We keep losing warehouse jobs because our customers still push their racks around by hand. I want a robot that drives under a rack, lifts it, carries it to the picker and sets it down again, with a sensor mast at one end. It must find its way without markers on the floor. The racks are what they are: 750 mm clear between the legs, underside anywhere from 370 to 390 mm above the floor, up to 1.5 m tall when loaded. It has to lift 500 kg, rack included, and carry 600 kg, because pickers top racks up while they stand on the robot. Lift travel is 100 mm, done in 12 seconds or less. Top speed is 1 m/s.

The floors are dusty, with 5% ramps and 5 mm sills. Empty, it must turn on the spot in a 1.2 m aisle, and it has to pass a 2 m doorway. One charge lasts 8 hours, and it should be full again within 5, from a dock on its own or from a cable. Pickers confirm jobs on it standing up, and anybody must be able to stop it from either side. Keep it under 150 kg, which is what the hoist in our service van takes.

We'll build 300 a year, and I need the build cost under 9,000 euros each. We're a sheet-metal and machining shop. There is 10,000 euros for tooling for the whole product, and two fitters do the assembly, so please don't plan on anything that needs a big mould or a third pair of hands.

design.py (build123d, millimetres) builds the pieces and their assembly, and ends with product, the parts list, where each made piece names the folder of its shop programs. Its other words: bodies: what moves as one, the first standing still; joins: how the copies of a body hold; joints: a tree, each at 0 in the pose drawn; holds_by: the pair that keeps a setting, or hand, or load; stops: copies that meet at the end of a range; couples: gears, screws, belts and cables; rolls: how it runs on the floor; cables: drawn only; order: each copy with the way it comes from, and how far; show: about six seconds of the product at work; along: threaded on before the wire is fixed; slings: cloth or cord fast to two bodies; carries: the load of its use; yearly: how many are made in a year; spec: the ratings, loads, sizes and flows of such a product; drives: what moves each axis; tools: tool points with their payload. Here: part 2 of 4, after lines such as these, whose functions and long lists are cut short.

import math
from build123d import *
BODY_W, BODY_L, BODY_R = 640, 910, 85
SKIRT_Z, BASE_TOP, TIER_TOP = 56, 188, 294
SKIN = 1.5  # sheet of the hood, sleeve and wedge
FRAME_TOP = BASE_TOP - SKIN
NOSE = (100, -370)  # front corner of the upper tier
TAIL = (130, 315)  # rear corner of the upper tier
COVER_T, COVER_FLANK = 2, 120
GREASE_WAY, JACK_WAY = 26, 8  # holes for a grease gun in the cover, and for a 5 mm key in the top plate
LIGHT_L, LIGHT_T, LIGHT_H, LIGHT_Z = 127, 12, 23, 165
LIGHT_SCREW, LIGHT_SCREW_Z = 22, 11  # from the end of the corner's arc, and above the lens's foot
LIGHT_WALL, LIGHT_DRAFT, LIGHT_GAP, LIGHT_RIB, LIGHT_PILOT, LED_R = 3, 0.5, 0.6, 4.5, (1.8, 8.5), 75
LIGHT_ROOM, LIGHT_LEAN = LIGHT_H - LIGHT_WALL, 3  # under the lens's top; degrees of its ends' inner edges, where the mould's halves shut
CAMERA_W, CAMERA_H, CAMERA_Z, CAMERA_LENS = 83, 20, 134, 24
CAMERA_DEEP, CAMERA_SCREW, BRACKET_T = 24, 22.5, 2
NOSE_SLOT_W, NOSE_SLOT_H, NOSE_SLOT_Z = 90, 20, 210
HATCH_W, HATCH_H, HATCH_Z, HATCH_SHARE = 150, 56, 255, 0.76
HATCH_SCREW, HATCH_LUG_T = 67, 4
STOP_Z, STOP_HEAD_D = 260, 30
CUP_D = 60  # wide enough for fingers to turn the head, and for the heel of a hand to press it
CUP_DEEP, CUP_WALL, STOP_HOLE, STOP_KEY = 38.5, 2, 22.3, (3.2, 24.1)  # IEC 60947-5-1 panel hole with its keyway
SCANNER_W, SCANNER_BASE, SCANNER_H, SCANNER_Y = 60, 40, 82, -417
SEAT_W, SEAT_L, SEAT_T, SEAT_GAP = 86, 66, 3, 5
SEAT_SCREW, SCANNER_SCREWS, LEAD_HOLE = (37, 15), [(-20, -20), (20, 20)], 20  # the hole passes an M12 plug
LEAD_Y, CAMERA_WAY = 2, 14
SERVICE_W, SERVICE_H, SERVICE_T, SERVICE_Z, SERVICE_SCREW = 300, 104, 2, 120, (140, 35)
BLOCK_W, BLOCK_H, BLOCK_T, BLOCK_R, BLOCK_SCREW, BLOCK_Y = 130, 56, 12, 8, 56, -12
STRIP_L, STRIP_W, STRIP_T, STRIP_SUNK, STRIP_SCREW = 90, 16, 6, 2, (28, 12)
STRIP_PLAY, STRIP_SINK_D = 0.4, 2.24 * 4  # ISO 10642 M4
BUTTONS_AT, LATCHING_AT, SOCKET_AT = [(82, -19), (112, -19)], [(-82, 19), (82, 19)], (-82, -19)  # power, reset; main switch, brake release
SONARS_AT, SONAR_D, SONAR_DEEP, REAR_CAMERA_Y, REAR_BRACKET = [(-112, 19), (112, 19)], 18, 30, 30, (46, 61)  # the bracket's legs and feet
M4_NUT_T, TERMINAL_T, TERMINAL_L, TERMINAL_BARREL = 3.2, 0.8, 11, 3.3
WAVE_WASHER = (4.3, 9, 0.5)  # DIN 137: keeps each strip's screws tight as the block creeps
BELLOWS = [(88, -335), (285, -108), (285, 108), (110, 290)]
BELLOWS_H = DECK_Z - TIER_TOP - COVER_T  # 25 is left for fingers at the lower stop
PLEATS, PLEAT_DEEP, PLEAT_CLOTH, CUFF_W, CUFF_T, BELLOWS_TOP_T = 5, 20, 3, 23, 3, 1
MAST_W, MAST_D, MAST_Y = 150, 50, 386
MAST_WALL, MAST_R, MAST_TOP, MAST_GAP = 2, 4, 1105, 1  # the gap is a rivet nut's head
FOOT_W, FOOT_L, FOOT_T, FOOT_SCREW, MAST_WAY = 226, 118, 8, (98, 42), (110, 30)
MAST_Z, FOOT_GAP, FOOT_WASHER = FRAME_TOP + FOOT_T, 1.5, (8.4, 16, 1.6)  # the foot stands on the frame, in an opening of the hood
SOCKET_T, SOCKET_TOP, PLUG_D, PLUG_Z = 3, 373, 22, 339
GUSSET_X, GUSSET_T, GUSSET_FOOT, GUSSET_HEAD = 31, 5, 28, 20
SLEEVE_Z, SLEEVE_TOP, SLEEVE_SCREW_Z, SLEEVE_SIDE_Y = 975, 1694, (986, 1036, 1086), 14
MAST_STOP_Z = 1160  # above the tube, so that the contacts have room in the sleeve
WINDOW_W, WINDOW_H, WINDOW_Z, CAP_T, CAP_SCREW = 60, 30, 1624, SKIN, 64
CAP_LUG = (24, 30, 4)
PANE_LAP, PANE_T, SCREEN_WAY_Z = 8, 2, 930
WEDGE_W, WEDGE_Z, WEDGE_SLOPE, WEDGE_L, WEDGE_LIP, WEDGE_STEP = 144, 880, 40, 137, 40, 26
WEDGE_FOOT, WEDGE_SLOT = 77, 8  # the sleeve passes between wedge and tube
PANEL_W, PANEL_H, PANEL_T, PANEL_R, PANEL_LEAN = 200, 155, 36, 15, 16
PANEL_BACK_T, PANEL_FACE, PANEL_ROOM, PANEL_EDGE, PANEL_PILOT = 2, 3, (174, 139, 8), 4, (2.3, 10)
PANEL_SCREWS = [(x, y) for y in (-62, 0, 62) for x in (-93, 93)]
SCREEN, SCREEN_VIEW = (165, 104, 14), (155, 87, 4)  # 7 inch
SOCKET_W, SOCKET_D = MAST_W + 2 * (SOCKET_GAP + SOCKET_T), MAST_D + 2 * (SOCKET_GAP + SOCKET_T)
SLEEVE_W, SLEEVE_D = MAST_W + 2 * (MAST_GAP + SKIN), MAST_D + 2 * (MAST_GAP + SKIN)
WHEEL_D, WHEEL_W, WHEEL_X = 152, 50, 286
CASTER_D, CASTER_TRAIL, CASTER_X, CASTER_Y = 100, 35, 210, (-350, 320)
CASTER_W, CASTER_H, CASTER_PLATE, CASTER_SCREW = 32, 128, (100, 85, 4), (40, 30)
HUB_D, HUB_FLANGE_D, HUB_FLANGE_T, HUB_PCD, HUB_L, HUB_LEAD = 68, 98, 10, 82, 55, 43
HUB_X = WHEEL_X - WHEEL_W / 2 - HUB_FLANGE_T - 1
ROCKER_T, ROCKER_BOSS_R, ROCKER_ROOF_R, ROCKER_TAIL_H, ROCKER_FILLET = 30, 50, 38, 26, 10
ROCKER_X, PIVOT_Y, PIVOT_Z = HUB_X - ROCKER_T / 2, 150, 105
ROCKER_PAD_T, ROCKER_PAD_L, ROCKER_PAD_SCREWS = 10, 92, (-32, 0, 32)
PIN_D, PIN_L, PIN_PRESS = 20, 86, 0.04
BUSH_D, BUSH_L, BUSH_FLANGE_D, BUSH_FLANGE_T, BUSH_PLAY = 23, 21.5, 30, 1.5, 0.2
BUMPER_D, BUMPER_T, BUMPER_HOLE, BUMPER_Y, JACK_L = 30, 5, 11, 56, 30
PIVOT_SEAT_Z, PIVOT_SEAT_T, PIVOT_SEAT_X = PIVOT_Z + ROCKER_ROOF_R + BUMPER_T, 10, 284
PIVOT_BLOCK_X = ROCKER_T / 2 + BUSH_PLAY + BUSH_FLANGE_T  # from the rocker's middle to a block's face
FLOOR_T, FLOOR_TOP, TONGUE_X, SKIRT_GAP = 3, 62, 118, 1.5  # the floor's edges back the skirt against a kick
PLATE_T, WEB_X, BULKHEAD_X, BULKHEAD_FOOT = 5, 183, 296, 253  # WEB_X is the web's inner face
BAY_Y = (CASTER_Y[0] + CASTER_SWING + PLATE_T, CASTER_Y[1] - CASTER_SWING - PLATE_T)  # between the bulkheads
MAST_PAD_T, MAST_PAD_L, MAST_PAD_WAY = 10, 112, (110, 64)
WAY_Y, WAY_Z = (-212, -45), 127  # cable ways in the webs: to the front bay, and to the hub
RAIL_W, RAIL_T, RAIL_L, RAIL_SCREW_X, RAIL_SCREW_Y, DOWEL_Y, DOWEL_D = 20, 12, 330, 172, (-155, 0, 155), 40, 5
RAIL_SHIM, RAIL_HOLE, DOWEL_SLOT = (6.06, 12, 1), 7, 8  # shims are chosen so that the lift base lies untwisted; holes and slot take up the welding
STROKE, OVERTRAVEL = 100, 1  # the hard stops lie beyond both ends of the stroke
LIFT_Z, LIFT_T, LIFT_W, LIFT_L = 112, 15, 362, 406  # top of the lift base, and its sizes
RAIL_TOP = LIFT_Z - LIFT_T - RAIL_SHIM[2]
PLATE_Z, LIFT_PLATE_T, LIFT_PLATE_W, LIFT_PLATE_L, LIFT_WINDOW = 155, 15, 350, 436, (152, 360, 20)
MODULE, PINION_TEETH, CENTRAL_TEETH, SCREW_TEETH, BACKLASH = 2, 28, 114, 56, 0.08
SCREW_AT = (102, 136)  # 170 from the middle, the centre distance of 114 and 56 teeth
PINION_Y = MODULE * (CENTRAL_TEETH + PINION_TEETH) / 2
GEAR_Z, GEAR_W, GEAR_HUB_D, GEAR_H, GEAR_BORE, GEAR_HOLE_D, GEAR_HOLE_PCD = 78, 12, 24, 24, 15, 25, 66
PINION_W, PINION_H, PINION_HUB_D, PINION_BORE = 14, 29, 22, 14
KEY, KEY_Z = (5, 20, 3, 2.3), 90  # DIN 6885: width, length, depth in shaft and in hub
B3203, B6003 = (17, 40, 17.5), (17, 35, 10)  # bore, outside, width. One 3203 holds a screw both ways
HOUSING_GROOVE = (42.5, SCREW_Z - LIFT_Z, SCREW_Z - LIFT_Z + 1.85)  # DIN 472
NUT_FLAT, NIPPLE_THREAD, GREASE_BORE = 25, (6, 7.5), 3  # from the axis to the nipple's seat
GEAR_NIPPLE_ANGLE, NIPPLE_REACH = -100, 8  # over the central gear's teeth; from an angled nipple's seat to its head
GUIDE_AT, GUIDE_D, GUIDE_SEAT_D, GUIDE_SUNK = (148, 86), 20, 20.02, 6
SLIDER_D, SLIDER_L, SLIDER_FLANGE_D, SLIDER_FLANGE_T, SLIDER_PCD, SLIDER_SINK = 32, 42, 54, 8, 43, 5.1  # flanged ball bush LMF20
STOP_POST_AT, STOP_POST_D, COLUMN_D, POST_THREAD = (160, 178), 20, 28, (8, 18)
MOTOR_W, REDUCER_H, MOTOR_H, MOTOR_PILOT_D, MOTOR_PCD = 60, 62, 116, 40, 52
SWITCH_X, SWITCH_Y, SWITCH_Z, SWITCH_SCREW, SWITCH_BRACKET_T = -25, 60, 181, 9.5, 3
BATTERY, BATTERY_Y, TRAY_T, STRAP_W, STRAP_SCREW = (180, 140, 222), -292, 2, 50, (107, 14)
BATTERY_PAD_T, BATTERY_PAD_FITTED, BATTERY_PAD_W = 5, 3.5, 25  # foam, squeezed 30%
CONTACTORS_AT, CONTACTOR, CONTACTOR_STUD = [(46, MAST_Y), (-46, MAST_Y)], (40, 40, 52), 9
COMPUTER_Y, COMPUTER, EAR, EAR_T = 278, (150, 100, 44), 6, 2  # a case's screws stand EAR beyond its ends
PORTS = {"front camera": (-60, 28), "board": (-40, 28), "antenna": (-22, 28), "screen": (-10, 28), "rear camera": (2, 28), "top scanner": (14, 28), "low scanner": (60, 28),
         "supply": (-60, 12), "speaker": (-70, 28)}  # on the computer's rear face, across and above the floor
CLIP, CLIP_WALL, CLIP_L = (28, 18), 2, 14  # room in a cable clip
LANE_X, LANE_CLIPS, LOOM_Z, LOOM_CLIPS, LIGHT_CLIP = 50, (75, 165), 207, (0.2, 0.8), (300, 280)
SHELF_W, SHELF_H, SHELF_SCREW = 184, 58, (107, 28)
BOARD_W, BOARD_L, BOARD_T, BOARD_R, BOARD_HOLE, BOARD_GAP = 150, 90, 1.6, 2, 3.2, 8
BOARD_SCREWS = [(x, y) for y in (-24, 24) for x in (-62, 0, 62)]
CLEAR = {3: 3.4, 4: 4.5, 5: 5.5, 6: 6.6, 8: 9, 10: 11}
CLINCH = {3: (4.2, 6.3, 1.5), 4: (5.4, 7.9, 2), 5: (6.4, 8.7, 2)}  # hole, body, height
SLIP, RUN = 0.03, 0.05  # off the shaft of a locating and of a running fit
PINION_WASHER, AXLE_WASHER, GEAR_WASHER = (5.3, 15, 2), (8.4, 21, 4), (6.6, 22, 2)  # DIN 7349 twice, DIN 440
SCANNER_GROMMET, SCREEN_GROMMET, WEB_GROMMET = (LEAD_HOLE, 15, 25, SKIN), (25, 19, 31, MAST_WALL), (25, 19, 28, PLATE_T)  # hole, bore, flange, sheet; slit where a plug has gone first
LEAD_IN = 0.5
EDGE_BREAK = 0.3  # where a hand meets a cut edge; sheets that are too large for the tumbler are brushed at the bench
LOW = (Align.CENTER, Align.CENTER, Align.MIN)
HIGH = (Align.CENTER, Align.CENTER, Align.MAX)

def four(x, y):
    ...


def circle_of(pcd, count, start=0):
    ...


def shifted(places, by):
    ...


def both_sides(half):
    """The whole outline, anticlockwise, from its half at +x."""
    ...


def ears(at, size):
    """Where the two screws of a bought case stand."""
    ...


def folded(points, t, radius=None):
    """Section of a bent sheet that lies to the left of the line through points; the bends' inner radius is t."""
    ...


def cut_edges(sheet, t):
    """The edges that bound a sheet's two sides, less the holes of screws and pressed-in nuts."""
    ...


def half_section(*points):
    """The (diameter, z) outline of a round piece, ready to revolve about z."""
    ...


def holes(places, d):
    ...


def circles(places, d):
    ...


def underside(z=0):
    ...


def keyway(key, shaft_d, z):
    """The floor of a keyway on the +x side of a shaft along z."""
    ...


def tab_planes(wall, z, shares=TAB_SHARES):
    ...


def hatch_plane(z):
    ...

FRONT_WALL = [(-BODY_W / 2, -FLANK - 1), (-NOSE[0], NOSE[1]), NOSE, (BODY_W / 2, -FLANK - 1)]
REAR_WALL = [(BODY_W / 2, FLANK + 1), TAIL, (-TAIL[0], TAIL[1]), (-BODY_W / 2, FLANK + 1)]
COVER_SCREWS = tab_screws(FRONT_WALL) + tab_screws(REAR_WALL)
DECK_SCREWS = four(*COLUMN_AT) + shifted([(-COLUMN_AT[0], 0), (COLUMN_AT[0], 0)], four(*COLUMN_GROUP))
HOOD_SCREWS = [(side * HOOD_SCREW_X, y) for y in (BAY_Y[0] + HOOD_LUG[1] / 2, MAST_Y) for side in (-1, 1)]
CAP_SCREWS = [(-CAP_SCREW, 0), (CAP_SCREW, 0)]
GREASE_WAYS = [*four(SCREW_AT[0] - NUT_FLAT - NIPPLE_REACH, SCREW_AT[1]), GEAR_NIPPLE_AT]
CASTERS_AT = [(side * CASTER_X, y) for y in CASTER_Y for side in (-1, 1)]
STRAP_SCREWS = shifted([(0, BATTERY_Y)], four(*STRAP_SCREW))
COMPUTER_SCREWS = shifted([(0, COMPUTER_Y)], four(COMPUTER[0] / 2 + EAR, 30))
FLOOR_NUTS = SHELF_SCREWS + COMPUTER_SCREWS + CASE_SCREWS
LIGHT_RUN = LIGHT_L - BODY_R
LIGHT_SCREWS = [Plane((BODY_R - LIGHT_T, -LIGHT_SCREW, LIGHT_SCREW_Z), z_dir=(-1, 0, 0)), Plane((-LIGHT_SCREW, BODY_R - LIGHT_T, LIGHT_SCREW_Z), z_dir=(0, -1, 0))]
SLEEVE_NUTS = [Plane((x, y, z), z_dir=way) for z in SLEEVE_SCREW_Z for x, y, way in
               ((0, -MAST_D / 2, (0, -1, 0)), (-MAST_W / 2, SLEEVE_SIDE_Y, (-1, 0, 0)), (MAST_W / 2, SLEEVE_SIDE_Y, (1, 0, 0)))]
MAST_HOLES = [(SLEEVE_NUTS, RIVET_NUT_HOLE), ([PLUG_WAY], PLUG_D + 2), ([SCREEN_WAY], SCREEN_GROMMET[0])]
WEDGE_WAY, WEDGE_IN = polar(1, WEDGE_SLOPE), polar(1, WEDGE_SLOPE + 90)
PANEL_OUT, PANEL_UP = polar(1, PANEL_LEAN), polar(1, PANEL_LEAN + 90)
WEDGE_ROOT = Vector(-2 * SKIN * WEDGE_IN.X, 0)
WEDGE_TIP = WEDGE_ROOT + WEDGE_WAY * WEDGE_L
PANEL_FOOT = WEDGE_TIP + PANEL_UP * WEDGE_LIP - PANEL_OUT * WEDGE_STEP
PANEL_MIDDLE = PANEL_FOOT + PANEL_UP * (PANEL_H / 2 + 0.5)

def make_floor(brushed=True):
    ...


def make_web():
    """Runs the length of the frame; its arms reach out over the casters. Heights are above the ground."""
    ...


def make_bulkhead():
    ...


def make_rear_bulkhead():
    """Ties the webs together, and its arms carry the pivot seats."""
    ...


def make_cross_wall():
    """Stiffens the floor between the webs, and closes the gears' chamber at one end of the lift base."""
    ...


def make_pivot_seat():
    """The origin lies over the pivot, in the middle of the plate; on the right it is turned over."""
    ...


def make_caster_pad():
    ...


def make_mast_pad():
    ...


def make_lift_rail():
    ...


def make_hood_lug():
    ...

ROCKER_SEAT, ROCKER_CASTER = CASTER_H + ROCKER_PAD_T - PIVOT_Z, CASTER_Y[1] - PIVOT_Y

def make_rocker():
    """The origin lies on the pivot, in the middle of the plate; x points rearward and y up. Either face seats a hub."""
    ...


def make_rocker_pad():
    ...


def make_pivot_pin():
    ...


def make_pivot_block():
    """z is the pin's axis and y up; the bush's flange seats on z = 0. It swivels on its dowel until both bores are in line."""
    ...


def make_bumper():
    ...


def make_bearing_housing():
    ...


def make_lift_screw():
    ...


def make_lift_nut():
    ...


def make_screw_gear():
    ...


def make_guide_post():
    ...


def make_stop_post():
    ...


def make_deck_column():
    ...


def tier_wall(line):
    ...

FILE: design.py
def make_front_wall(brushed=True):
    with BuildPart() as wall:
        add(tier_wall(FRONT_WALL))
        with BuildSketch(Plane.XZ.offset(-NOSE[1])):
            with Locations((0, NOSE_SLOT_Z - BASE_TOP)):
                SlotOverall(NOSE_SLOT_W, NOSE_SLOT_H)
        extrude(amount=2 * SKIN, both=True, mode=Mode.SUBTRACT)
        with BuildSketch(hatch_plane(HATCH_Z - BASE_TOP)):
            RectangleRounded(HATCH_W + 2, HATCH_H + 2, 4)
        extrude(amount=2 * SKIN, both=True, mode=Mode.SUBTRACT)
        if brushed:
            chamfer(cut_edges(wall, SKIN), EDGE_BREAK)
    return wall.part


def make_rear_wall(brushed=True):
    with BuildPart() as wall:
        add(tier_wall(REAR_WALL))
        if brushed:
            chamfer(cut_edges(wall, SKIN), EDGE_BREAK)
    return wall.part


def make_hatch():
    with BuildPart() as hatch:
        with BuildSketch():
            RectangleRounded(HATCH_W, HATCH_H, 3)
            circles([(-HATCH_SCREW, 0), (HATCH_SCREW, 0)], CLEAR[4])
        extrude(amount=-SKIN)
    return hatch.part


def make_hatch_lug():
    with BuildPart() as lug:
        with Locations((4.5, 0, 0)):
            Box(25, 30, HATCH_LUG_T, align=HIGH)
        Hole(4 / 2)
    return lug.part


def make_tier_cover(brushed=True):
    with BuildPart() as cover:
        with BuildSketch() as plan:
            Polygon(*both_sides([NOSE, (BODY_W / 2, -COVER_FLANK), (BODY_W / 2, COVER_FLANK), TAIL]), align=None)
            fillet(plan.vertices(), 3)
            circles(DECK_SCREWS, COLUMN_D + 6)
            circles(GREASE_WAYS, GREASE_WAY)
            circles(COVER_SCREWS, CLEAR[5])
        extrude(amount=COVER_T)
        if brushed:
            chamfer(cut_edges(cover, COVER_T), EDGE_BREAK)
    return cover.part


def make_stop_cup():
    with BuildPart() as cup:
        Cylinder(CUP_D / 2 + CUP_WALL, CUP_DEEP, align=LOW)
        Hole(CUP_D / 2)
    return cup.part


def make_cup_floor():
    with BuildPart() as floor:
        with BuildSketch():
            Circle(CUP_D / 2 + CUP_WALL / 2)
            Circle(STOP_HOLE / 2, mode=Mode.SUBTRACT)
            Rectangle(STOP_KEY[0], STOP_KEY[1] - STOP_HOLE / 2, align=(Align.CENTER, Align.MIN), mode=Mode.SUBTRACT)
        extrude(amount=-CUP_WALL)
    return floor.part


def corner_band(inset, t, run):
    """Plan of a strip round a corner of the body, about the corner's centre."""
    r = BODY_R - inset
    return folded([(r, -run), (r, r), (-run, r)], t, r - t)


def drafted(plan, height, angle, true_at=0):
    """A prism on the plan that narrows upward; it has the plan's size at the height true_at."""
    with BuildPart() as prism:
        extrude(plan, height, dir=(0, 0, 1))
        draft(prism.faces().sort_by(Axis.Z)[1:-1], Plane.XY.offset(true_at), angle)
    return prism.part


def light_envelope():
    """The inner edge of its top meets the light's back."""
    deep = LIGHT_T + LIGHT_ROOM * math.tan(math.radians(LIGHT_DRAFT))
    return drafted(corner_band(0, deep, LIGHT_RUN - LIGHT_GAP), LIGHT_H, LIGHT_DRAFT)


def light_opening(run):
    """The open side of the lens, toward the body; it widens downward."""
    return drafted(corner_band(LIGHT_T, LIGHT_T, run), LIGHT_ROOM, LIGHT_LEAN, LIGHT_ROOM)


def light_moulding():
    """An outer wall, a top and two ends; two ribs take the screws."""
    with BuildPart() as hollow:
        extrude(corner_band(LIGHT_WALL, 2 * LIGHT_T, LIGHT_RUN - LIGHT_GAP - LIGHT_WALL), LIGHT_ROOM, dir=(0, 0, 1), taper=LIGHT_DRAFT)
        ends = [hollow.faces().sort_by(axis)[0] for axis in (Axis.X, Axis.Y)]
        fillet(hollow.edges().group_by(Axis.Z)[-1] + [edge for end in ends for edge in end.edges().sort_by(Axis.Z)[1:3]], LIGHT_WALL / 3)
    with BuildSketch() as rib_plan:
        Rectangle(LIGHT_T - 1, LIGHT_RIB, align=(Align.MIN, Align.CENTER))
    rib = drafted(rib_plan.sketch, LIGHT_ROOM - LIGHT_SCREW_Z + LIGHT_RIB, LIGHT_DRAFT)
    with BuildPart() as lens:
        add(light_envelope())
        add([hollow.part, light_opening(LIGHT_L)], mode=Mode.SUBTRACT)
        with Locations(*[Plane((screw.origin.X, screw.origin.Y, LIGHT_ROOM), x_dir=-screw.z_dir, z_dir=(0, 0, -1)) for screw in LIGHT_SCREWS]):
            add(rib)
    return lens.part


def make_corner_light():
    with BuildPart() as lens:
        add(light_moulding())
        with Locations(*LIGHT_SCREWS):
            Cylinder(LIGHT_PILOT[0] / 2, LIGHT_PILOT[1], align=HIGH, mode=Mode.SUBTRACT)
    return lens.part


def make_light_back():
    with BuildPart() as back:
        extrude(corner_band(LIGHT_T, SKIN, LIGHT_RUN - 3), LIGHT_H - SKIN, dir=(0, 0, 1))
        with Locations(*LIGHT_SCREWS):
            Hole(2.6 / 2, 2 * SKIN)
    return back.part


def make_camera_bracket():
    """The origin lies in the middle of the camera's back."""
    top = FRAME_TOP - CAMERA_Z
    with BuildPart() as bracket:
        extrude(Plane.YZ * folded([(BRACKET_T, -16), (BRACKET_T, top), (-15, top)], BRACKET_T), 29, both=True)
        with Locations(Plane.XZ):
            holes([(-CAMERA_SCREW, 0), (CAMERA_SCREW, 0)], CLEAR[3])
            Hole(CAMERA_WAY / 2)
    return bracket.part


def make_scanner_seat():
    with BuildPart() as seat:
        with BuildSketch():
            RectangleRounded(SEAT_W, SEAT_L, 4)
            circles(four(*SEAT_SCREW), CLEAR[4])
            circles(SCANNER_SCREWS, CLEAR[3])
            circles([(0, LEAD_Y)], LEAD_HOLE)
        extrude(amount=SEAT_T)
    return seat.part


# ================================================================ service plate
def make_service_plate(brushed=True):
    with BuildPart() as plate:
        with BuildSketch():
            RectangleRounded(SERVICE_W, SERVICE_H, 8)
            with Locations((0, BLOCK_Y)):
                RectangleRounded(STRIP_L - 6, BLOCK_H - 10, 6, mode=Mode.SUBTRACT)  # keeps clear of the live screws
                circles([(-BLOCK_SCREW, 0), (BLOCK_SCREW, 0)], CLEAR[4])
            with Locations((0, REAR_CAMERA_Y)):
                SlotOverall(CAMERA_W + 1, CAMERA_H + 1, mode=Mode.SUBTRACT)
            circles(four(*SERVICE_SCREW), CLEAR[4])
            circles(BUTTONS_AT + LATCHING_AT, 19.2)
            circles(SONARS_AT, SONAR_D + 0.2)
            circles([SOCKET_AT], 16.2)
        extrude(amount=SERVICE_T)
        if brushed:
            chamfer(cut_edges(plate, SERVICE_T), EDGE_BREAK)
    return plate.part


def make_rear_bracket():
    """Bridges the rear camera; its feet lie on z = 0, the inside of the service plate."""
    (leg, foot), back = REAR_BRACKET, SERVICE_T - CAMERA_DEEP
    with BuildPart() as bracket:
        extrude(Plane.XZ * folded([(foot, 0), (leg, 0), (leg, back), (-leg, back), (-leg, 0), (-foot, 0)], BRACKET_T), CAMERA_H / 2, both=True)
        holes([(-CAMERA_SCREW, 0), (CAMERA_SCREW, 0)], CLEAR[3])
        Hole(CAMERA_WAY / 2)
    return bracket.part


def make_charging_block():
    with BuildPart() as block:
        with BuildSketch():
            RectangleRounded(BLOCK_W, BLOCK_H, BLOCK_R)
            circles(four(*STRIP_SCREW), CLEAR[4])
            circles([(-BLOCK_SCREW, 0), (BLOCK_SCREW, 0)], 4)
        extrude(amount=BLOCK_T)
        with BuildSketch(Plane.XY.offset(BLOCK_T)):
            with Locations((0, -STRIP_SCREW[1]), (0, STRIP_SCREW[1])):
                SlotOverall(STRIP_L + STRIP_PLAY, STRIP_W + STRIP_PLAY)
        extrude(amount=-STRIP_SUNK, mode=Mode.SUBTRACT)
    return block.part


def make_charging_strip():
    with BuildPart() as strip:
        with BuildSketch():
            SlotOverall(STRIP_L, STRIP_W)
        extrude(amount=STRIP_T)
        with Locations((-STRIP_SCREW[0], 0, STRIP_T), (STRIP_SCREW[0], 0, STRIP_T)):
            CounterSinkHole(CLEAR[4] / 2, STRIP_SINK_D / 2, counter_sink_angle=90)
    return strip.part


# ================================================================ battery and electronics
def make_battery_tray():
    half = BATTERY[1] / 2 + 0.5 + TRAY_T
    with BuildPart() as tray:
        extrude(Plane.YZ * folded([(-half, 25), (-half, 0), (half, 0), (half, 25)], TRAY_T), TONGUE_X - 2, both=True)
        holes(four(*STRAP_SCREW), CLEAR[5])
    return tray.part


def make_battery_pad():
    with BuildPart() as pad:
        with BuildSketch():
            RectangleRounded(BATTERY[0] - 6, BATTERY[1] - 8, 8)
            RectangleRounded(BATTERY[0] - 6 - 2 * BATTERY_PAD_W, BATTERY[1] - 8 - 2 * BATTERY_PAD_W, 8, mode=Mode.SUBTRACT)
        extrude(amount=BATTERY_PAD_T)
    return pad.part


def make_battery_strap():
    """Hooks over the battery's top edge and draws it down on its pad."""
    side, top = BATTERY[0] / 2 + 0.5, BATTERY_PAD_FITTED + BATTERY[2]
    with BuildPart() as strap:
        extrude(Plane.XZ * folded([(side - 30, top), (side, top), (side, 0), (TONGUE_X - 2, 0)], TRAY_T), STRAP_W / 2, both=True)
        holes([(STRAP_SCREW[0], -STRAP_SCREW[1]), STRAP_SCREW], CLEAR[5])
    return strap.part


def make_electronics_shelf():
    half, top = SHELF_W / 2, SHELF_H - TRAY_T
    with BuildPart() as shelf:
        extrude(Plane.XZ * folded([(2 - TONGUE_X, 0), (TRAY_T - half, 0), (TRAY_T - half, top), (half - TRAY_T, top), (half - TRAY_T, 0), (TONGUE_X - 2, 0)], TRAY_T), COMPUTER[1] / 2, both=True)
        holes(four(*SHELF_SCREW), CLEAR[4])
        holes(BOARD_SCREWS, CLEAR[3])
        with BuildSketch():  # vents over the computer's fins
            with Locations(*[(side * x, 0) for x in (17, 31, 45) for side in (-1, 1)]):
                SlotOverall(70, 7, rotation=90)
        extrude(amount=SHELF_H, mode=Mode.SUBTRACT)
    return shelf.part


def make_control_board():
    with BuildPart() as board:
        with BuildSketch():
            RectangleRounded(BOARD_W, BOARD_L, BOARD_R)
            circles(BOARD_SCREWS, BOARD_HOLE)
        extrude(amount=BOARD_T)
    return board.part


# ================================================================ mast
def make_mast_foot():
    with BuildPart() as foot:
        with BuildSketch():
            RectangleRounded(FOOT_W, FOOT_L, 12)
            RectangleRounded(*MAST_WAY, 10, mode=Mode.SUBTRACT)
            circles(four(*FOOT_SCREW), CLEAR[8])
        extrude(amount=FOOT_T)
    return foot.part


def channel(w, d, t):
    """Front and sides of a box round the mast; a flat back closes it."""
    return folded([(-w / 2, d / 2 - t), (-w / 2, -d / 2), (w / 2, -d / 2), (w / 2, d / 2 - t)], t)


def make_mast_socket():
    with BuildPart() as socket:
        extrude(channel(SOCKET_W, SOCKET_D, SOCKET_T), SOCKET_TOP - MAST_Z, dir=(0, 0, 1))
        holes([Location((0, 0, PLUG_Z - MAST_Z), (90, 0, 0))], PLUG_D)
    return socket.part


def make_socket_back():
    with BuildPart() as back:
        with BuildSketch(Plane.XZ):
            Rectangle(SOCKET_W, SOCKET_TOP - MAST_Z, align=(Align.CENTER, Align.MIN))
        extrude(amount=SOCKET_T)
    return back.part


def make_mast_gusset():
    height = SOCKET_TOP - MAST_Z - 2
    with BuildPart() as gusset:
        with BuildSketch(Plane.YZ) as side:
            Polygon((-GUSSET_FOOT, 0), (0, 0), (0, height), (-GUSSET_HEAD, height), align=None)
            fillet(side.vertices().sort_by_distance((-GUSSET_HEAD, height))[0], 10)
        extrude(amount=GUSSET_T / 2, both=True)
    return gusset.part


def make_mast_tube():
    with BuildPart() as tube:
        with BuildSketch():
            RectangleRounded(MAST_W, MAST_D, MAST_R)
            RectangleRounded(MAST_W - 2 * MAST_WALL, MAST_D - 2 * MAST_WALL, MAST_R - MAST_WALL, mode=Mode.SUBTRACT)
        extrude(amount=MAST_TOP - MAST_Z)
        with Locations((0, 0, -MAST_Z)):
            for walls, d in MAST_HOLES:
                with Locations(*walls):
                    Hole(d / 2, 2 * MAST_WALL)
    return tube.part


def make_mast_sleeve(brushed=True):
    with BuildPart() as sleeve:
        extrude(channel(SLEEVE_W, SLEEVE_D, SKIN), SLEEVE_TOP - SLEEVE_Z, dir=(0, 0, 1))
        with Locations((0, 0, -SLEEVE_Z)):
            with Locations(*SLEEVE_NUTS):
                Hole(CLEAR[6] / 2, 4 * SKIN)
        with BuildSketch(Plane.XZ):
            with Locations((0, WINDOW_Z - SLEEVE_Z)):
                RectangleRounded(WINDOW_W, WINDOW_H, 1)
        extrude(amount=SLEEVE_D, mode=Mode.SUBTRACT)
        if brushed:
            chamfer(cut_edges(sleeve, SKIN), EDGE_BREAK)
        with BuildSketch(Plane.YZ):  # a stop button on each side, its key toward the front
            with Locations((0, MAST_STOP_Z - SLEEVE_Z)):
                Circle(STOP_HOLE / 2)
                Rectangle(STOP_KEY[1] - STOP_HOLE / 2, STOP_KEY[0], align=(Align.MAX, Align.CENTER))
        extrude(amount=SLEEVE_W, both=True, mode=Mode.SUBTRACT)
    return sleeve.part


def make_sleeve_back(brushed=True):
    with BuildPart() as back:
        Box(SLEEVE_W, SKIN, SLEEVE_TOP - SLEEVE_Z, align=(Align.CENTER, Align.MAX, Align.MIN))
        if brushed:
            chamfer(cut_edges(back, SKIN), EDGE_BREAK)
    return back.part


def make_mast_cap():
    with BuildPart() as cap:
        with BuildSketch():
            RectangleRounded(SLEEVE_W, SLEEVE_D, 2 * SKIN)
            circles(four(*SEAT_SCREW), CLINCH[4][0])
            circles(CAP_SCREWS, CLEAR[5])
            circles([(0, LEAD_Y)], LEAD_HOLE)
        extrude(amount=CAP_T)
    return cap.part


def make_cap_lug():
    with BuildPart() as lug:
        Box(*CAP_LUG, align=HIGH)
        Hole(5 / 2)
    return lug.part


def make_mast_window():
    with BuildPart() as pane:
        with BuildSketch():
            RectangleRounded(WINDOW_W + 2 * PANE_LAP, WINDOW_H + 2 * PANE_LAP, 3)
        extrude(amount=-PANE_T)
    return pane.part


def make_panel_wedge(brushed=True):
    """A sloping floor with two cheeks and a lip; the origin lies on the mast's back."""
    end = WEDGE_TIP - WEDGE_WAY * 2 * SKIN * math.tan(math.radians(90 + PANEL_LEAN - WEDGE_SLOPE) / 2)
    lip, top = WEDGE_TIP + PANEL_UP * WEDGE_LIP, PANEL_FOOT + PANEL_UP * (PANEL_H - 4)
    slope = Plane((0, WEDGE_ROOT.X, 0), x_dir=(1, 0, 0), z_dir=(0, -WEDGE_WAY.X, -WEDGE_WAY.Y))
    with BuildPart() as wedge:
        extrude(slope * folded([(-WEDGE_W / 2, 300), (-WEDGE_W / 2, 0), (WEDGE_W / 2, 0), (WEDGE_W / 2, 300)], SKIN), 400, both=True)
        with BuildSketch(Plane.YZ):
            Polygon(WEDGE_ROOT + WEDGE_IN * 2 * SKIN, WEDGE_ROOT - WEDGE_IN, end - WEDGE_IN, end + WEDGE_IN * 2 * SKIN, lip, PANEL_FOOT, top,
                    (WEDGE_SLOT, top.Y), (WEDGE_SLOT, WEDGE_FOOT), (0, WEDGE_FOOT), align=None)
        extrude(amount=WEDGE_W, both=True, mode=Mode.INTERSECT)
        extrude(Plane.YZ * folded([end - WEDGE_WAY * 5, WEDGE_TIP, lip], SKIN), WEDGE_W / 2 - 2 * SKIN - 0.5, both=True)
        if brushed:  # not in the bends' reliefs
            chamfer(cut_edges(wedge, SKIN).filter_by(lambda edge: edge.length > WEDGE_SLOT + SKIN), EDGE_BREAK)
    return wedge.part


def make_panel_back():
    with BuildPart() as back:
        with BuildSketch():
            RectangleRounded(PANEL_W, PANEL_H, PANEL_R)
            circles(PANEL_SCREWS, CLEAR[3])
            Circle(SCREEN_GROMMET[0] / 2, mode=Mode.SUBTRACT)
        extrude(amount=PANEL_BACK_T)
    return back.part


def make_panel_housing():
    height = PANEL_T - PANEL_BACK_T
    with BuildPart() as housing:
        with BuildSketch():
            RectangleRounded(PANEL_W, PANEL_H, PANEL_R)
        extrude(amount=height)
        fillet(housing.edges().group_by(Axis.Z)[-1], PANEL_EDGE)
        with BuildSketch():
            RectangleRounded(*PANEL_ROOM)
        extrude(amount=height - PANEL_FACE, mode=Mode.SUBTRACT)
        with BuildSketch():
            RectangleRounded(*SCREEN_VIEW)
        extrude(amount=height, mode=Mode.SUBTRACT)
        with Locations(*PANEL_SCREWS):
            Cylinder(PANEL_PILOT[0] / 2, PANEL_PILOT[1], align=LOW, mode=Mode.SUBTRACT)
    return housing.part


# ================================================================ standard parts
KEY_AF = {3: 2, 4: 2.5, 5: 3, 6: 4, 8: 5, 10: 6}


def cap_screw(d, length):
    with BuildPart() as screw:
        Cylinder({3: 5.5, 4: 7, 5: 8.5, 6: 10, 8: 13, 10: 16}[d] / 2, d, align=LOW)
        Cylinder(d / 2, length, align=HIGH)
        with BuildSketch(Plane.XY.offset(d)):
            RegularPolygon({3: 2.5, 4: 3, 5: 4, 6: 5, 8: 6, 10: 8}[d] / 2, 6, major_radius=False)
        extrude(amount=-0.55 * d, mode=Mode.SUBTRACT)
    return screw.part


def button_screw(d, length):
    head, high = {3: 5.7, 4: 7.6, 5: 9.5, 6: 10.5, 8: 14, 10: 17.5}[d], 0.55 * d
    with BuildPart() as screw:
        revolve(half_section((0, -length), (d, -length), (d, 0), (head, 0), (head, 0.15 * high), (0.9 * head, 0.4 * high), (0.7 * head, 0.75 * high), (0.45 * head, high), (0, high)), Axis.Z)
        with BuildSketch(Plane.XY.offset(high)):
            RegularPolygon(KEY_AF[d] / 2, 6, major_radius=False)
        extrude(amount=-0.6 * high, mode=Mode.SUBTRACT)
    return screw.part


def sunk_screw(d, length):
    with BuildPart() as screw:
        revolve(half_section((0, -length), (d, -length), (d, -0.62 * d), (2.24 * d, 0), (0, 0)), Axis.Z)
        with BuildSketch():
            RegularPolygon(KEY_AF[d] / 2, 6, major_radius=False)
        extrude(amount=-0.4 * d, mode=Mode.SUBTRACT)
    return screw.part


def set_screw(d, length):
    with BuildPart() as screw:
        Cylinder(d / 2, length, align=HIGH)
        with BuildSketch():
            RegularPolygon(d / 4, 6, major_radius=False)
        extrude(amount=-0.6 * d, mode=Mode.SUBTRACT)
    return screw.part


def tapping_screw(d, length):
    head, high = 1.9 * d, 0.8 * d
    with BuildPart() as screw:
        revolve(half_section((0, -length), (0.2 * d, -length), (d, 0.8 * d - length), (d, 0), (head, 0), (head, 0.6 * high), (0.65 * head, high), (0, high)), Axis.Z)
    return screw.part


def ring(bore, outside, height, z=0):
    with BuildPart() as plain:
        with Locations((0, 0, z)):
            Cylinder(outside / 2, height, align=LOW)
        if bore:
            Hole(bore / 2)
    return plain.part


def hexagon(bore, flats, height, z=0):
    with BuildPart() as nut:
        with BuildSketch(Plane.XY.offset(z)):
            RegularPolygon(flats / 2, 6, major_radius=False)
        extrude(amount=height)
        if bore:
            Hole(bore / 2)
    return nut.part


def clinch(d):
    hole, body, height = CLINCH[d]
    with BuildPart() as nut:
        revolve(half_section((d, -0.9), (hole, -0.9), (hole, 0), (body, 0), (body, height), (d, height)), Axis.Z)
    return nut.part


def make_rivet_nut():
    with BuildPart() as nut:
        revolve(half_section((5, -12), (6.9, -12), (6.9, 0), (10, 0), (10, MAST_GAP), (5.6, MAST_GAP), (5.6, -6.5), (5, -6.5)), Axis.Z)
    return nut.part


def bearing_rings(size):
    bore, outside, width = size
    middle, rings = bore + 0.32 * (outside - bore), []
    for small, large, seat in ((bore, middle, 0), (middle + 0.6, outside, -1)):
        with BuildPart() as race:
            add(ring(small, large, width))
            chamfer(race.edges().filter_by(GeomType.CIRCLE).group_by(SortBy.RADIUS)[seat], 0.3)
        rings.append(race.part)
    return rings


def circlip(inner, outer, t, gap):
    with BuildPart() as clip:
        add(ring(inner, outer, t))
        Box(gap, outer, t, align=(Align.CENTER, Align.MAX, Align.MIN), mode=Mode.SUBTRACT)
    return clip.part


def parallel_key(key):
    with BuildPart() as bar:
        with BuildSketch():
            SlotOverall(key[1], key[0])
        extrude(amount=key[0])
    return bar.part


def make_pivot_bush():
    low, bore = BUSH_FLANGE_T - BUSH_L, PIN_D + RUN
    with BuildPart() as bush:
        revolve(half_section((bore, low), (BUSH_D - 0.4, low), (BUSH_D, low + 0.6), (BUSH_D, 0), (BUSH_FLANGE_D, 0), (BUSH_FLANGE_D, BUSH_FLANGE_T), (bore + 2, BUSH_FLANGE_T), (bore, 0.5)), Axis.Z)
    return bush.part


def grease_nipple(flats, body, angled=False):
    """DIN 71412; an angled one's head points to +x."""
    head = Location((flats / 2, 0, NIPPLE_REACH), (0, 90, 0)) if angled else Pos(0, 0, body)
    with BuildPart() as nipple:
        add(hexagon(0, flats, body).rotate(Axis.Z, 30))
        Cylinder(NIPPLE_THREAD[0] / 2, 5.5, align=HIGH)
        with Locations(head):
            add(Solid.revolve(half_section((0, 0), (6, 0), (4.9, 1.4), (4.9, 2.8), (6.5, 3.8), (6.5, 4.9), (3.2, 7.5), (0, 7.5)).face(), 360, Axis.Z))
    return nipple.part


def make_cable_clip():
    """Its self-adhesive foot lies on z = 0; the cables run along y."""
    w, h = CLIP
    with BuildPart() as clip:
        with BuildSketch(Plane.XZ):
            with Locations((0, h / 2 + CLIP_WALL)):
                RectangleRounded(w + 2 * CLIP_WALL, h + 2 * CLIP_WALL, 3)
                RectangleRounded(w, h, 1, mode=Mode.SUBTRACT)
            with Locations((0, h + CLIP_WALL)):  # the gate
                Rectangle(2, 4 * CLIP_WALL, mode=Mode.SUBTRACT)
        extrude(amount=CLIP_L / 2, both=True)
    return clip.part


def make_guide_bush():
    with BuildPart() as bush:
        Cylinder(SLIDER_FLANGE_D / 2, SLIDER_FLANGE_T, align=LOW)
        Cylinder(SLIDER_D / 2, SLIDER_L, align=LOW)
        chamfer(bush.edges().group_by(Axis.Z)[-1], 0.64)
        Hole(GUIDE_D / 2 + 0.02)
        with Locations(*[Pos(p) * underside() for p in circle_of(SLIDER_PCD, 4, 45)]):
            CounterBoreHole(CLEAR[5] / 2, 9 / 2, SLIDER_SINK, SLIDER_FLANGE_T)
    return bush.part


def make_standoff():
    with BuildPart() as standoff:
        with BuildSketch():
            RegularPolygon(5.5 / 2, 6, major_radius=False, rotation=30)
            Circle(3 / 2, mode=Mode.SUBTRACT)
        extrude(amount=BOARD_GAP)
    return standoff.part


# ================================================================ bought units
def make_hub_motor():
    """The fixed part of the hub; its flange seats on z = 0."""
    with BuildPart() as motor:
        d = HUB_D - SLIP
        revolve(half_section((0, -HUB_L), (d - 4, -HUB_L), (d, 2 - HUB_L), (d, 0), (HUB_FLANGE_D, 0), (HUB_FLANGE_D, HUB_FLANGE_T), (74, HUB_FLANGE_T), (74, 50), (0, 50)), Axis.Z)
        with Locations(Location((0, HUB_D / 2 - 4, -HUB_LEAD), (-90, 0, 0))):  # two sockets are sunk in a flat
            Box(HUB_D, 24, 10, align=LOW, mode=Mode.SUBTRACT)
            with Locations((0, -6), (0, 6)):
                Cylinder(5, 1, align=HIGH, mode=Mode.SUBTRACT)
        holes(circle_of(HUB_PCD, 6), 6)
    return motor.part


def make_drive_wheel():
    inner, outer = HUB_FLANGE_T + 1, HUB_FLANGE_T + 1 + WHEEL_W
    with BuildPart() as wheel:
        with Locations((0, 0, inner)):
            Cylinder(WHEEL_D / 2, WHEEL_W, align=LOW)
        fillet(wheel.edges().filter_by(GeomType.CIRCLE), 9)
        Cylinder(74.1 / 2, 50.05, align=LOW, mode=Mode.SUBTRACT)
        revolve(half_section((44, outer), (50, outer - 3), (108, outer - 3), (112, outer)), Axis.Z, mode=Mode.SUBTRACT)
        with Locations(*[(x, y, outer - 3) for x, y in circle_of(90, 8)]):
            Cylinder(4, 2.5, align=LOW)
    return wheel.part


def make_caster_plate():
    length, width, t = CASTER_PLATE
    with BuildPart() as plate:
        with BuildSketch():
            RectangleRounded(length, width, 8)
            circles(four(*CASTER_SCREW), CLEAR[8])
        extrude(amount=-t)
        revolve(half_section((0, -t), (60, -t), (60, -9), (12, -9), (12, -17.1), (20, -17.1), (16, -20), (0, -20)), Axis.Z)  # race and king pin
    return plate.part


def make_caster_fork():
    axle, inside = CASTER_D / 2 - CASTER_H, CASTER_W / 2 + 2.5
    with BuildPart() as fork:
        extrude(Plane.YZ * folded([(inside + 3, -CASTER_H), (inside + 3, -14), (-inside - 3, -14), (-inside - 3, -CASTER_H)], 3), CASTER_D, both=True)
        with BuildSketch(Plane.XZ) as side:
            Polygon((-30, -14), (-30, -24), (CASTER_TRAIL - 9, axle - 13), (CASTER_TRAIL + 15, axle - 13), (CASTER_TRAIL + 15, axle + 10), (30, -14), align=None)
            fillet(side.vertices().group_by(Axis.Y)[0], 10)
        extrude(amount=CASTER_D, both=True, mode=Mode.INTERSECT)
        revolve(half_section((0, -14), (64, -14), (64, -9.05), (0, -9.05)), Axis.Z)
        Hole(6.05)
        with Locations(Location((CASTER_TRAIL, 0, axle), (90, 0, 0))):
            Cylinder(5, 2 * inside + 6)
            with Locations((0, 0, inside + 3.5), (0, 0, -inside - 3.5)):  # the axle's riveted heads
                Cylinder(8, 2)
    return fork.part


def make_caster_wheel():
    with BuildPart() as wheel:
        Cylinder(CASTER_D / 2, CASTER_W)
        fillet(wheel.edges().filter_by(GeomType.CIRCLE), 13)
        Cylinder(12, CASTER_W + 4.8)
        Hole(5.05)
    return wheel.part

def make_lift_reducer():
    with BuildPart() as reducer:
        with BuildSketch():
            Circle(MOTOR_W / 2)
        extrude(amount=REDUCER_H - 18)
        with BuildSketch(Plane.XY.offset(REDUCER_H)):
            RectangleRounded(MOTOR_W, MOTOR_W, 5)
        extrude(amount=-18)
        Cylinder((MOTOR_PILOT_D - SLIP) / 2, 3, align=HIGH)
        Hole(17.1 / 2, 20.05)
        with Locations(*[Pos(p) * underside() for p in circle_of(MOTOR_PCD, 4, 45)]):
            Cylinder(5 / 2, 12, align=HIGH, mode=Mode.SUBTRACT)
    return reducer.part


def make_lift_motor():
    with BuildPart() as motor:
        with BuildSketch() as section:
            Rectangle(MOTOR_W, MOTOR_W)
            chamfer(section.vertices(), 7)
        extrude(amount=MOTOR_H)
        with Locations((0, -MOTOR_W / 2, 70), (0, -MOTOR_W / 2, 100)):  # plugs of power and brake, and of the encoder
            Box(22, 12, 16, align=(Align.CENTER, Align.MAX, Align.CENTER))
    return motor.part


def make_reducer_shaft():
    end, shoulder = GEAR_Z - LIFT_Z, GEAR_Z - 1 + PINION_H - LIFT_Z
    with BuildPart() as shaft:
        revolve(half_section((5, end), (PINION_BORE - 1, end), (PINION_BORE, end + LEAD_IN), (PINION_BORE, shoulder), (17, shoulder), (17, 20), (0, 20), (0, end + 13), (5, end + 13)), Axis.Z)
        with Locations(keyway(KEY, PINION_BORE, KEY_Z - LIFT_Z)):
            add(parallel_key(KEY), mode=Mode.SUBTRACT)
    return shaft.part


def case(size, fins=0):
    """A bought box that stands on two ears."""
    w, l, h = size
    with BuildPart() as box:
        with BuildSketch():
            RectangleRounded(w, l, 3)
        extrude(amount=h)
        Box(min(w - 8, 24), l + 4 * EAR - 2, EAR_T, align=LOW)
        holes(ears((0, 0), size), CLEAR[4])
        if fins:
            with Locations((0, 0, h)):
                with GridLocations((w - 6) / fins, 0, fins, 1):
                    Box(3, l, 5, align=HIGH, mode=Mode.SUBTRACT)
    return box.part


def make_contactor():
    w, l, h = CONTACTOR
    with BuildPart() as contactor:
        add(case((w, l, 12)))
        Cylinder(w / 2 - 1, h, align=LOW)
        with Locations((0, -CONTACTOR_STUD, h), (0, CONTACTOR_STUD, h)):
            Cylinder(4, 6, align=LOW)
    return contactor.part


def make_computer():
    w, l, h = COMPUTER
    with BuildPart() as computer:
        Box(w, l, h, align=LOW)
        Box(w + 4 * EAR - 2, l - 20, EAR_T, align=LOW)
        holes(shifted(COMPUTER_SCREWS, [(0, -COMPUTER_Y)]), CLEAR[4])
        with Locations((0, 0, h)):
            with GridLocations(9, 0, 16, 1):
                Box(5, l, 8, align=HIGH, mode=Mode.SUBTRACT)
        with Locations(*[(x, l / 2, z) for x, z in PORTS.values()]):
            Box(8, 2, 12, mode=Mode.SUBTRACT)
    return computer.part


def make_battery():
    w, l, h = BATTERY
    with BuildPart() as battery:
        Box(w, l, h, align=LOW)
        fillet(battery.edges(), 4)
        with Locations((w / 2, l / 2 - 22, 17)):  # keyed socket for power and the main switch
            Box(8, 26, 18, align=(Align.MIN, Align.CENTER, Align.CENTER))
    return battery.part


def make_limit_switch():
    """A fork with a light beam, on two ears; z points away from its bracket."""
    with BuildPart() as switch:
        Box(26, 7, 4, align=LOW)
        Box(12.6, 7, 22, align=LOW)
        with Locations((0, 0, 11)):
            Box(5, 7, 11, align=LOW, mode=Mode.SUBTRACT)
        holes([(-SWITCH_SCREW, 0), (SWITCH_SCREW, 0)], 3.2)
    return switch.part


def make_scanner_base():
    with BuildPart() as base:
        with BuildSketch():
            RectangleRounded(SCANNER_W, SCANNER_W, 7)
        extrude(amount=SCANNER_BASE)
        chamfer(base.edges().group_by(Axis.Z)[-1], 1.5)
        with Locations(*SCANNER_SCREWS):
            Cylinder(3 / 2, 7, align=LOW, mode=Mode.SUBTRACT)
    return base.part


def make_scanner_hood():
    with BuildPart() as hood:
        Cone(23, 20, SCANNER_H - SCANNER_BASE, align=LOW)
        fillet(hood.edges().group_by(Axis.Z)[-1], 2)
    return hood.part


def make_depth_camera():
    """It looks along +z from z = 0."""
    with BuildPart() as camera:
        with BuildSketch():
            SlotOverall(CAMERA_W, CAMERA_H)
        extrude(amount=-CAMERA_DEEP)
        with GridLocations(CAMERA_LENS, 0, 3, 1):
            Cylinder(4.5, 2, align=HIGH, mode=Mode.SUBTRACT)
        with Locations((-CAMERA_SCREW, 0, -CAMERA_DEEP), (CAMERA_SCREW, 0, -CAMERA_DEEP)):
            Cylinder(3 / 2, 6, align=LOW, mode=Mode.SUBTRACT)
    return camera.part


def make_led_strip():
    r = BODY_R - LIGHT_T
    with BuildPart() as strip:
        revolve(half_section((2 * r, 3), (2 * r + 6, 3), (2 * r + 6, 13), (2 * r, 13)), Axis.Z, 90)
    return strip.part


def make_stop_body():
    with BuildPart() as body:
        revolve(half_section((0, -13), (22, -13), (22, 0), (29.5, 0), (29.5, 11), (18.3, 11), (18.3, 5), (0, 5)), Axis.Z)
        Box(STOP_KEY[0] - 0.2, 12.6, SKIN - 0.2, align=(Align.CENTER, Align.MIN, Align.MAX))
    return body.part


def make_stop_head():
    with BuildPart() as head:
        with Locations((0, 0, 20)):
            Cylinder(STOP_HEAD_D / 2, 19, align=LOW)
        fillet(head.edges().group_by(Axis.Z)[-1], 9.5)
        with Locations((0, 0, 10)):
            Cylinder(9, 12, align=LOW)
    return head.part


def make_stop_contacts():
    with BuildPart() as contacts:
        with Locations((0, 0, -13)):
            Box(29.5, 29.5, 6, align=HIGH)
        fillet(contacts.edges().filter_by(Axis.Z), 2)
        with Locations((-5, 0, -19), (5, 0, -19)):
            Box(9.7, 38, 28, align=HIGH)
        with Locations(*[(x, y, -39) for x, y in four(5, 19)]):  # the wires go in at the blocks' ends
            Box(4.5, 12, 4.5, mode=Mode.SUBTRACT)
        with Locations(*[(x, y, -47) for x, y in four(5, 14)]):  # over the terminal screws
            Cylinder(3.25, 1.5, align=LOW, mode=Mode.SUBTRACT)
    return contacts.part


def make_button_body():
    with BuildPart() as body:
        revolve(half_section((0, -37), (12, -37), (12, -30), (17, -30), (17, -16), (19, -16), (19, 0), (22, 0), (22, 1), (20, 2), (14.7, 2), (14.7, -3.1), (0, -3.1)), Axis.Z)
    return body.part


def make_sonar():
    with BuildPart() as sonar:
        revolve(half_section((0, -SONAR_DEEP), (12, -SONAR_DEEP), (12, -22), (SONAR_D, -22), (SONAR_D, 0), (22, 0), (22, 2), (15, 2), (15, 1.5), (0, 1.5)), Axis.Z)
    return sonar.part


def bellows_outline(inset, z=0):
    with BuildSketch(Plane.XY.offset(z)) as plan:
        Polygon(*both_sides(BELLOWS), align=None)
        if inset:
            offset(amount=-inset, kind=Kind.INTERSECTION)
    return plan.sketch


def make_bellows():
    """Folded up. Its cuff and its closed top hold by hook-and-loop tape; the cuff is peeled up to grease the lift."""
    step = (BELLOWS_H - CUFF_T - BELLOWS_TOP_T) / (2 * PLEATS)
    with BuildPart() as bellows:
        extrude(bellows_outline(0) - bellows_outline(CUFF_W), CUFF_T)
        holes(COVER_SCREWS, 12)
        outside, inside = [loft([bellows_outline(inset + PLEAT_DEEP * (k % 2), CUFF_T + k * step) for k in range(2 * PLEATS + 1)], ruled=True, mode=Mode.PRIVATE) for inset in (0, PLEAT_CLOTH)]
        add(outside - inside)
        extrude(bellows_outline(0, BELLOWS_H), -BELLOWS_TOP_T)
        holes(DECK_SCREWS, COLUMN_D + 2)
    return bellows.part


def make_charging_socket():
    """It comes from behind the plate; its flange seats on z = 0."""
    with BuildPart() as socket:
        revolve(half_section((0, -12), (10, -12), (10, -7.5), (16, -7.5), (16, -2.5), (19, -2.5), (19, 0), (16, 0), (16, 11.5), (13.2, 11.5), (13.2, 1), (0, 1)), Axis.Z)
        with Locations(*circle_of(7.6, 3, 90)):
            Cylinder(1, 9, align=LOW)
    return socket.part


def make_ring_terminal():
    with BuildPart() as terminal:
        with BuildSketch():
            Circle(8 / 2)
            Rectangle(7, 2.8, align=(Align.MIN, Align.CENTER))
            Circle(4.3 / 2, mode=Mode.SUBTRACT)
        extrude(amount=TERMINAL_T)
        with BuildSketch(Plane.YZ.offset(TERMINAL_L)):
            with Locations((0, TERMINAL_BARREL / 2 + 0.1)):
                Circle(TERMINAL_BARREL / 2)
        extrude(amount=-4.8)
    return terminal.part


def grommet(hole, bore, flange, sheet):
    with BuildPart() as rubber:
        revolve(half_section((bore, 2), (flange, 2), (flange, 0), (hole, 0), (hole, -sheet), (flange, -sheet), (flange, -sheet - 2), (bore, -sheet - 2)), Axis.Z)
        fillet(rubber.edges().filter_by(GeomType.CIRCLE).group_by(SortBy.RADIUS)[-1], 0.8)
    return rubber.part


def make_mast_plug():
    with BuildPart() as plug:
        revolve(half_section((0, -6), (PLUG_D - 2, -6), (PLUG_D + 0.6, -4), (PLUG_D + 0.6, 0), (27, 0), (26, 1.5), (0, 1.5)), Axis.Z)
    return plug.part


def slab(w, l, h):
    with BuildPart() as box:
        Box(w, l, h, align=HIGH)
    return box.part


# ================================================================ where things stand
def at(places, z, turned=False):
    """Locations at height z; turned ones are upside down, as for a screw from below."""
    return [Pos(x, y) * (underside(z) if turned else Pos(0, 0, z)) for x, y in places]


def meshed(teeth, x, y):
    """A gear at x, y, turned so that it meshes with the central gear."""
    way, step = math.degrees(math.atan2(y, x)), 360 / teeth
    return Pos(x, y) * Rot(0, 0, (way * (1 + CENTRAL_TEETH / teeth) + 180 + step) % step - step / 2)


SIDES = [Rot(0, 0, 0), Rot(0, 0, 180)]  # left, right
HUBS = [side * Pos(HUB_X, 0, WHEEL_D / 2) * Plane.YZ.location for side in SIDES]
PIVOTS_AT = [(side * ROCKER_X, PIVOT_Y) for side in (1, -1)]
PIVOTS = at(PIVOTS_AT, PIVOT_Z)
PIVOT_BLOCKS = [p * way * Pos(-PIVOT_BLOCK_X, 0) * Plane.YZ.location for p in PIVOTS for way in SIDES]
WEB_WAYS = [Pos(0, y, WAY_Z) * side * Plane.YZ.offset(WEB_X + PLATE_T).location for side in SIDES for y in WAY_Y]
STOPS = [side * Pos(BODY_W / 2 - SKIN - CUP_DEEP, 0, STOP_Z) * Plane.YZ.location for side in SIDES]
SPINDLES = [meshed(SCREW_TEETH, x, y) * SIDES[x < 0] for x, y in four(*SCREW_AT)]
NUTS = [Pos(x, y, PLATE_Z) * SIDES[x < 0] for x, y in four(*SCREW_AT)]
PINION = meshed(PINION_TEETH, 0, PINION_Y)
SWITCHES = [Plane((SWITCH_X, SWITCH_Y, SWITCH_Z + z), x_dir=(0, 1, 0), z_dir=(-1, 0, 0)).location for z in (0, STROKE)]
CORNER_WAYS = [(1, 1), (-1, 1), (-1, -1), (1, -1)]
CORNERS = [Pos(x * (BODY_W / 2 - BODY_R), y * (BODY_L / 2 - BODY_R), LIGHT_Z) * Rot(0, 0, 90 * k) for k, (x, y) in enumerate(CORNER_WAYS)]
HATCH = hatch_plane(HATCH_Z).location
CAMERA = Plane.XZ.offset(BODY_L / 2).location * Pos(0, CAMERA_Z)
SERVICE = Plane((0, BODY_L / 2, SERVICE_Z), x_dir=(-1, 0, 0), z_dir=(0, 1, 0)).location
CHARGER, REAR_CAMERA = SERVICE * Pos(0, BLOCK_Y), SERVICE * Pos(0, REAR_CAMERA_Y, SERVICE_T)
TERMINALS_AT = [(-STRIP_SCREW[0], -STRIP_SCREW[1]), STRIP_SCREW]  # minus, plus
WALL_CLIPS = [Plane(p.origin + p.x_dir * SKIN, x_dir=(0, 0, 1), z_dir=p.x_dir).location for wall in (FRONT_WALL, REAR_WALL) for p in tab_planes(wall, LOOM_Z, LOOM_CLIPS)]
MAST = Pos(0, MAST_Y)
MAST_STOPS = [MAST * side * Pos(SLEEVE_W / 2, 0, MAST_STOP_Z) * Plane.YZ.location * Rot(0, 0, turn) for side, turn in zip(SIDES, (90, -90))]
SEATS = [Pos(0, SCANNER_Y, BASE_TOP + SEAT_GAP), MAST * Pos(0, 0, SLEEVE_TOP + CAP_T + SEAT_GAP)]
WINDOW = MAST * Plane.XZ.offset(SLEEVE_D / 2 - SKIN).location * Pos(0, WINDOW_Z)
PANEL = Plane((0, MAST_Y + MAST_D / 2 + PANEL_MIDDLE.X, WEDGE_Z + PANEL_MIDDLE.Y), x_dir=(-1, 0, 0), z_dir=(0, PANEL_OUT.X, PANEL_OUT.Y)).location
BASE_UNDER, STRIP_Z, TERMINAL_Z = LIFT_Z - LIFT_T, SERVICE_T + BLOCK_T - STRIP_SUNK, SERVICE_T - WAVE_WASHER[2] - M4_NUT_T

if __name__ == "__main__":
    m3x6, m4x8, m5x8, m5x10 = button_screw(3, 6), button_screw(4, 8), button_screw(5, 8), button_screw(5, 10)
    m6x16, m6x25, m6x40, m5x16, m5x25 = cap_screw(6, 16), cap_screw(6, 25), cap_screw(6, 40), cap_screw(5, 16), cap_screw(5, 25)
    m8x12, m8x20, m8x30, m8x35, m8x70, m10x25 = cap_screw(8, 12), cap_screw(8, 20), cap_screw(8, 30), cap_screw(8, 35), cap_screw(8, 70), cap_screw(10, 25)
    m4x6, m4x12, m4x25, m10x20, jack_screw = button_screw(4, 6), button_screw(4, 12), sunk_screw(4, 25), button_screw(10, 20), set_screw(10, JACK_L)
    light_screw, panel_screw = tapping_screw(2.2, 9.5), tapping_screw(2.9, 9.5)
    (inner_3203, outer_3203), (inner_6003, outer_6003) = map(bearing_rings, (B3203, B6003))
    clinch_nut, rivet_nut, m4_nut, gear_washer, m10_washer = clinch(4), make_rivet_nut(), hexagon(4, 7, M4_NUT_T), ring(*GEAR_WASHER), ring(10.5, 30, 2.5)
    web, bulkhead, cross_wall, pivot_seat = make_web(), make_bulkhead(), make_cross_wall(), make_pivot_seat()
    caster_pad, lift_rail, hood_lug, rail_shim = make_caster_pad(), make_lift_rail(), make_hood_lug(), ring(*RAIL_SHIM)
    caster_plate, caster_fork, caster_wheel, hub_motor, drive_wheel = make_caster_plate(), make_caster_fork(), make_caster_wheel(), make_hub_motor(), make_drive_wheel()
    rocker, rocker_pad, pivot_pin, pivot_block, pivot_bush, bumper = make_rocker(), make_rocker_pad(), make_pivot_pin(), make_pivot_block(), make_pivot_bush(), make_bumper()
    housing, lift_screw, lift_nut, screw_gear, key = make_bearing_housing(), make_lift_screw(), make_lift_nut(), make_screw_gear(), parallel_key(KEY)
    housing_clip, nut_nipple, limit_switch, contactor = circlip(34.7, HOUSING_GROOVE[0], 1.75, 8), grease_nipple(9, 12.5, angled=True), make_limit_switch(), make_contactor()
    guide_post, guide_bush, stop_post, column, dowel = make_guide_post(), make_guide_bush(), make_stop_post(), make_deck_column(), ring(0, DOWEL_D, 20)
    light, light_back, led_strip, hatch_lug, camera, lens = make_corner_light(), make_light_back(), make_led_strip(), make_hatch_lug(), make_depth_camera(), ring(0, 9, 1.5)
    stop_cup, cup_floor, stop_body, stop_head = make_stop_cup(), make_cup_floor(), make_stop_body(), make_stop_head()
    stop_nut, stop_contacts, sonar, sonar_nut = ring(22, 29, 6, -CUP_WALL - 6), make_stop_contacts(), make_sonar(), hexagon(SONAR_D, 24, 4, -SERVICE_T - 4)
    seat, seat_spacer, scanner_base, scanner_hood = make_scanner_seat(), ring(4.3, 8, SEAT_GAP), make_scanner_base(), make_scanner_hood()
    strip, button_body, button_cap, button_nut = make_charging_strip(), make_button_body(), ring(0, 14.5, 2.8, -0.5), hexagon(19, 22, 3, -SERVICE_T - 3)
    strap, strap_nut, standoff, gusset, cap_lug, foot_washer = make_battery_strap(), clinch(5), make_standoff(), make_mast_gusset(), make_cap_lug(), ring(*FOOT_WASHER)
    terminal, wave_washer, scanner_grommet, web_grommet, clip = make_ring_terminal(), ring(*WAVE_WASHER), grommet(*SCANNER_GROMMET), grommet(*WEB_GROMMET), make_cable_clip()
    m3x5, m3x8, sleeve_screw, screen_grommet = button_screw(3, 5), button_screw(3, 8), button_screw(5, 16), grommet(*SCREEN_GROMMET)

    assembly = Compound(children=[
        Pos(0, 0, FLOOR_TOP - FLOOR_T) * make_floor(),  # Floor-1
        *[p * clinch_nut for p in at(FLOOR_NUTS, FLOOR_TOP - FLOOR_T, True)],  # Floor nut
        *[p * strap_nut for p in at(STRAP_SCREWS, FLOOR_TOP - FLOOR_T, True)],  # Strap nut
        *[Pos(side * (WEB_X + PLATE_T / 2), 0) * web for side in (1, -1)],  # Web
        *[Pos(0, BAY_Y[0] - PLATE_T / 2) * side * bulkhead for side in SIDES],  # Bulkhead
        Pos(0, BAY_Y[1] + PLATE_T / 2) * make_rear_bulkhead(),  # Rear bulkhead-1
        *[side * Pos(0, LIFT_L / 2, FLOOR_TOP) * cross_wall for side in SIDES],  # Cross wall
        *[p * SIDES[1] * caster_pad for p in at(CASTERS_AT[:2], CASTER_H)],  # Caster pad
        *[Pos(x, y, PIVOT_SEAT_Z + PIVOT_SEAT_T / 2) * Rot(0, 180 * (x < 0), 0) * pivot_seat for x, y in PIVOTS_AT],  # Pivot seat
        *[side * Pos(WEB_X - RAIL_W / 2, 0, RAIL_TOP) * lift_rail for side in SIDES],  # Lift rail
        MAST * Pos(0, 0, FRAME_TOP - MAST_PAD_T) * make_mast_pad(),  # Mast pad-1
        *[p * hood_lug for p in at(HOOD_SCREWS[:2], FRAME_TOP)],  # Hood lug
        *[p * web_grommet for p in WEB_WAYS],  # Web grommet

        *[p * caster_plate for p in at(CASTERS_AT, CASTER_H)],  # Caster plate
        *[p * caster_fork for p in at(CASTERS_AT, CASTER_H)],  # Caster fork
        *[p * Pos(CASTER_TRAIL, 0) * Rot(90, 0, 0) * caster_wheel for p in at(CASTERS_AT, CASTER_D / 2)],  # Caster wheel
        *[p * m8x12 for p in at(shifted(CASTERS_AT, four(*CASTER_SCREW)), CASTER_H - CASTER_PLATE[2], True)],  # Caster screw

        *[p * Plane.YZ.location * rocker for p in PIVOTS],  # Rocker
        *[hub * hub_motor for hub in HUBS],  # Hub motor
        *[hub * drive_wheel for hub in HUBS],  # Drive wheel
        *[hub * p * m6x40 for hub in HUBS for p in at(circle_of(HUB_PCD, 6), -ROCKER_T, True)],  # Hub screw
        *[Pos(0, CASTER_Y[1], CASTER_H) * side * Pos(CASTER_X, 0) * rocker_pad for side in SIDES],  # Rocker pad
        *[p * Pos(0, ROCKER_CASTER + y, ROCKER_SEAT + ROCKER_TAIL_H) * m8x35 for p in PIVOTS for y in ROCKER_PAD_SCREWS],  # Pad screw
        *[p * Plane.YZ.location * pivot_pin for p in PIVOTS],  # Pivot pin
        *[p * pivot_block for p in PIVOT_BLOCKS],  # Pivot block
        *[p * pivot_bush for p in PIVOT_BLOCKS],  # Pivot bush
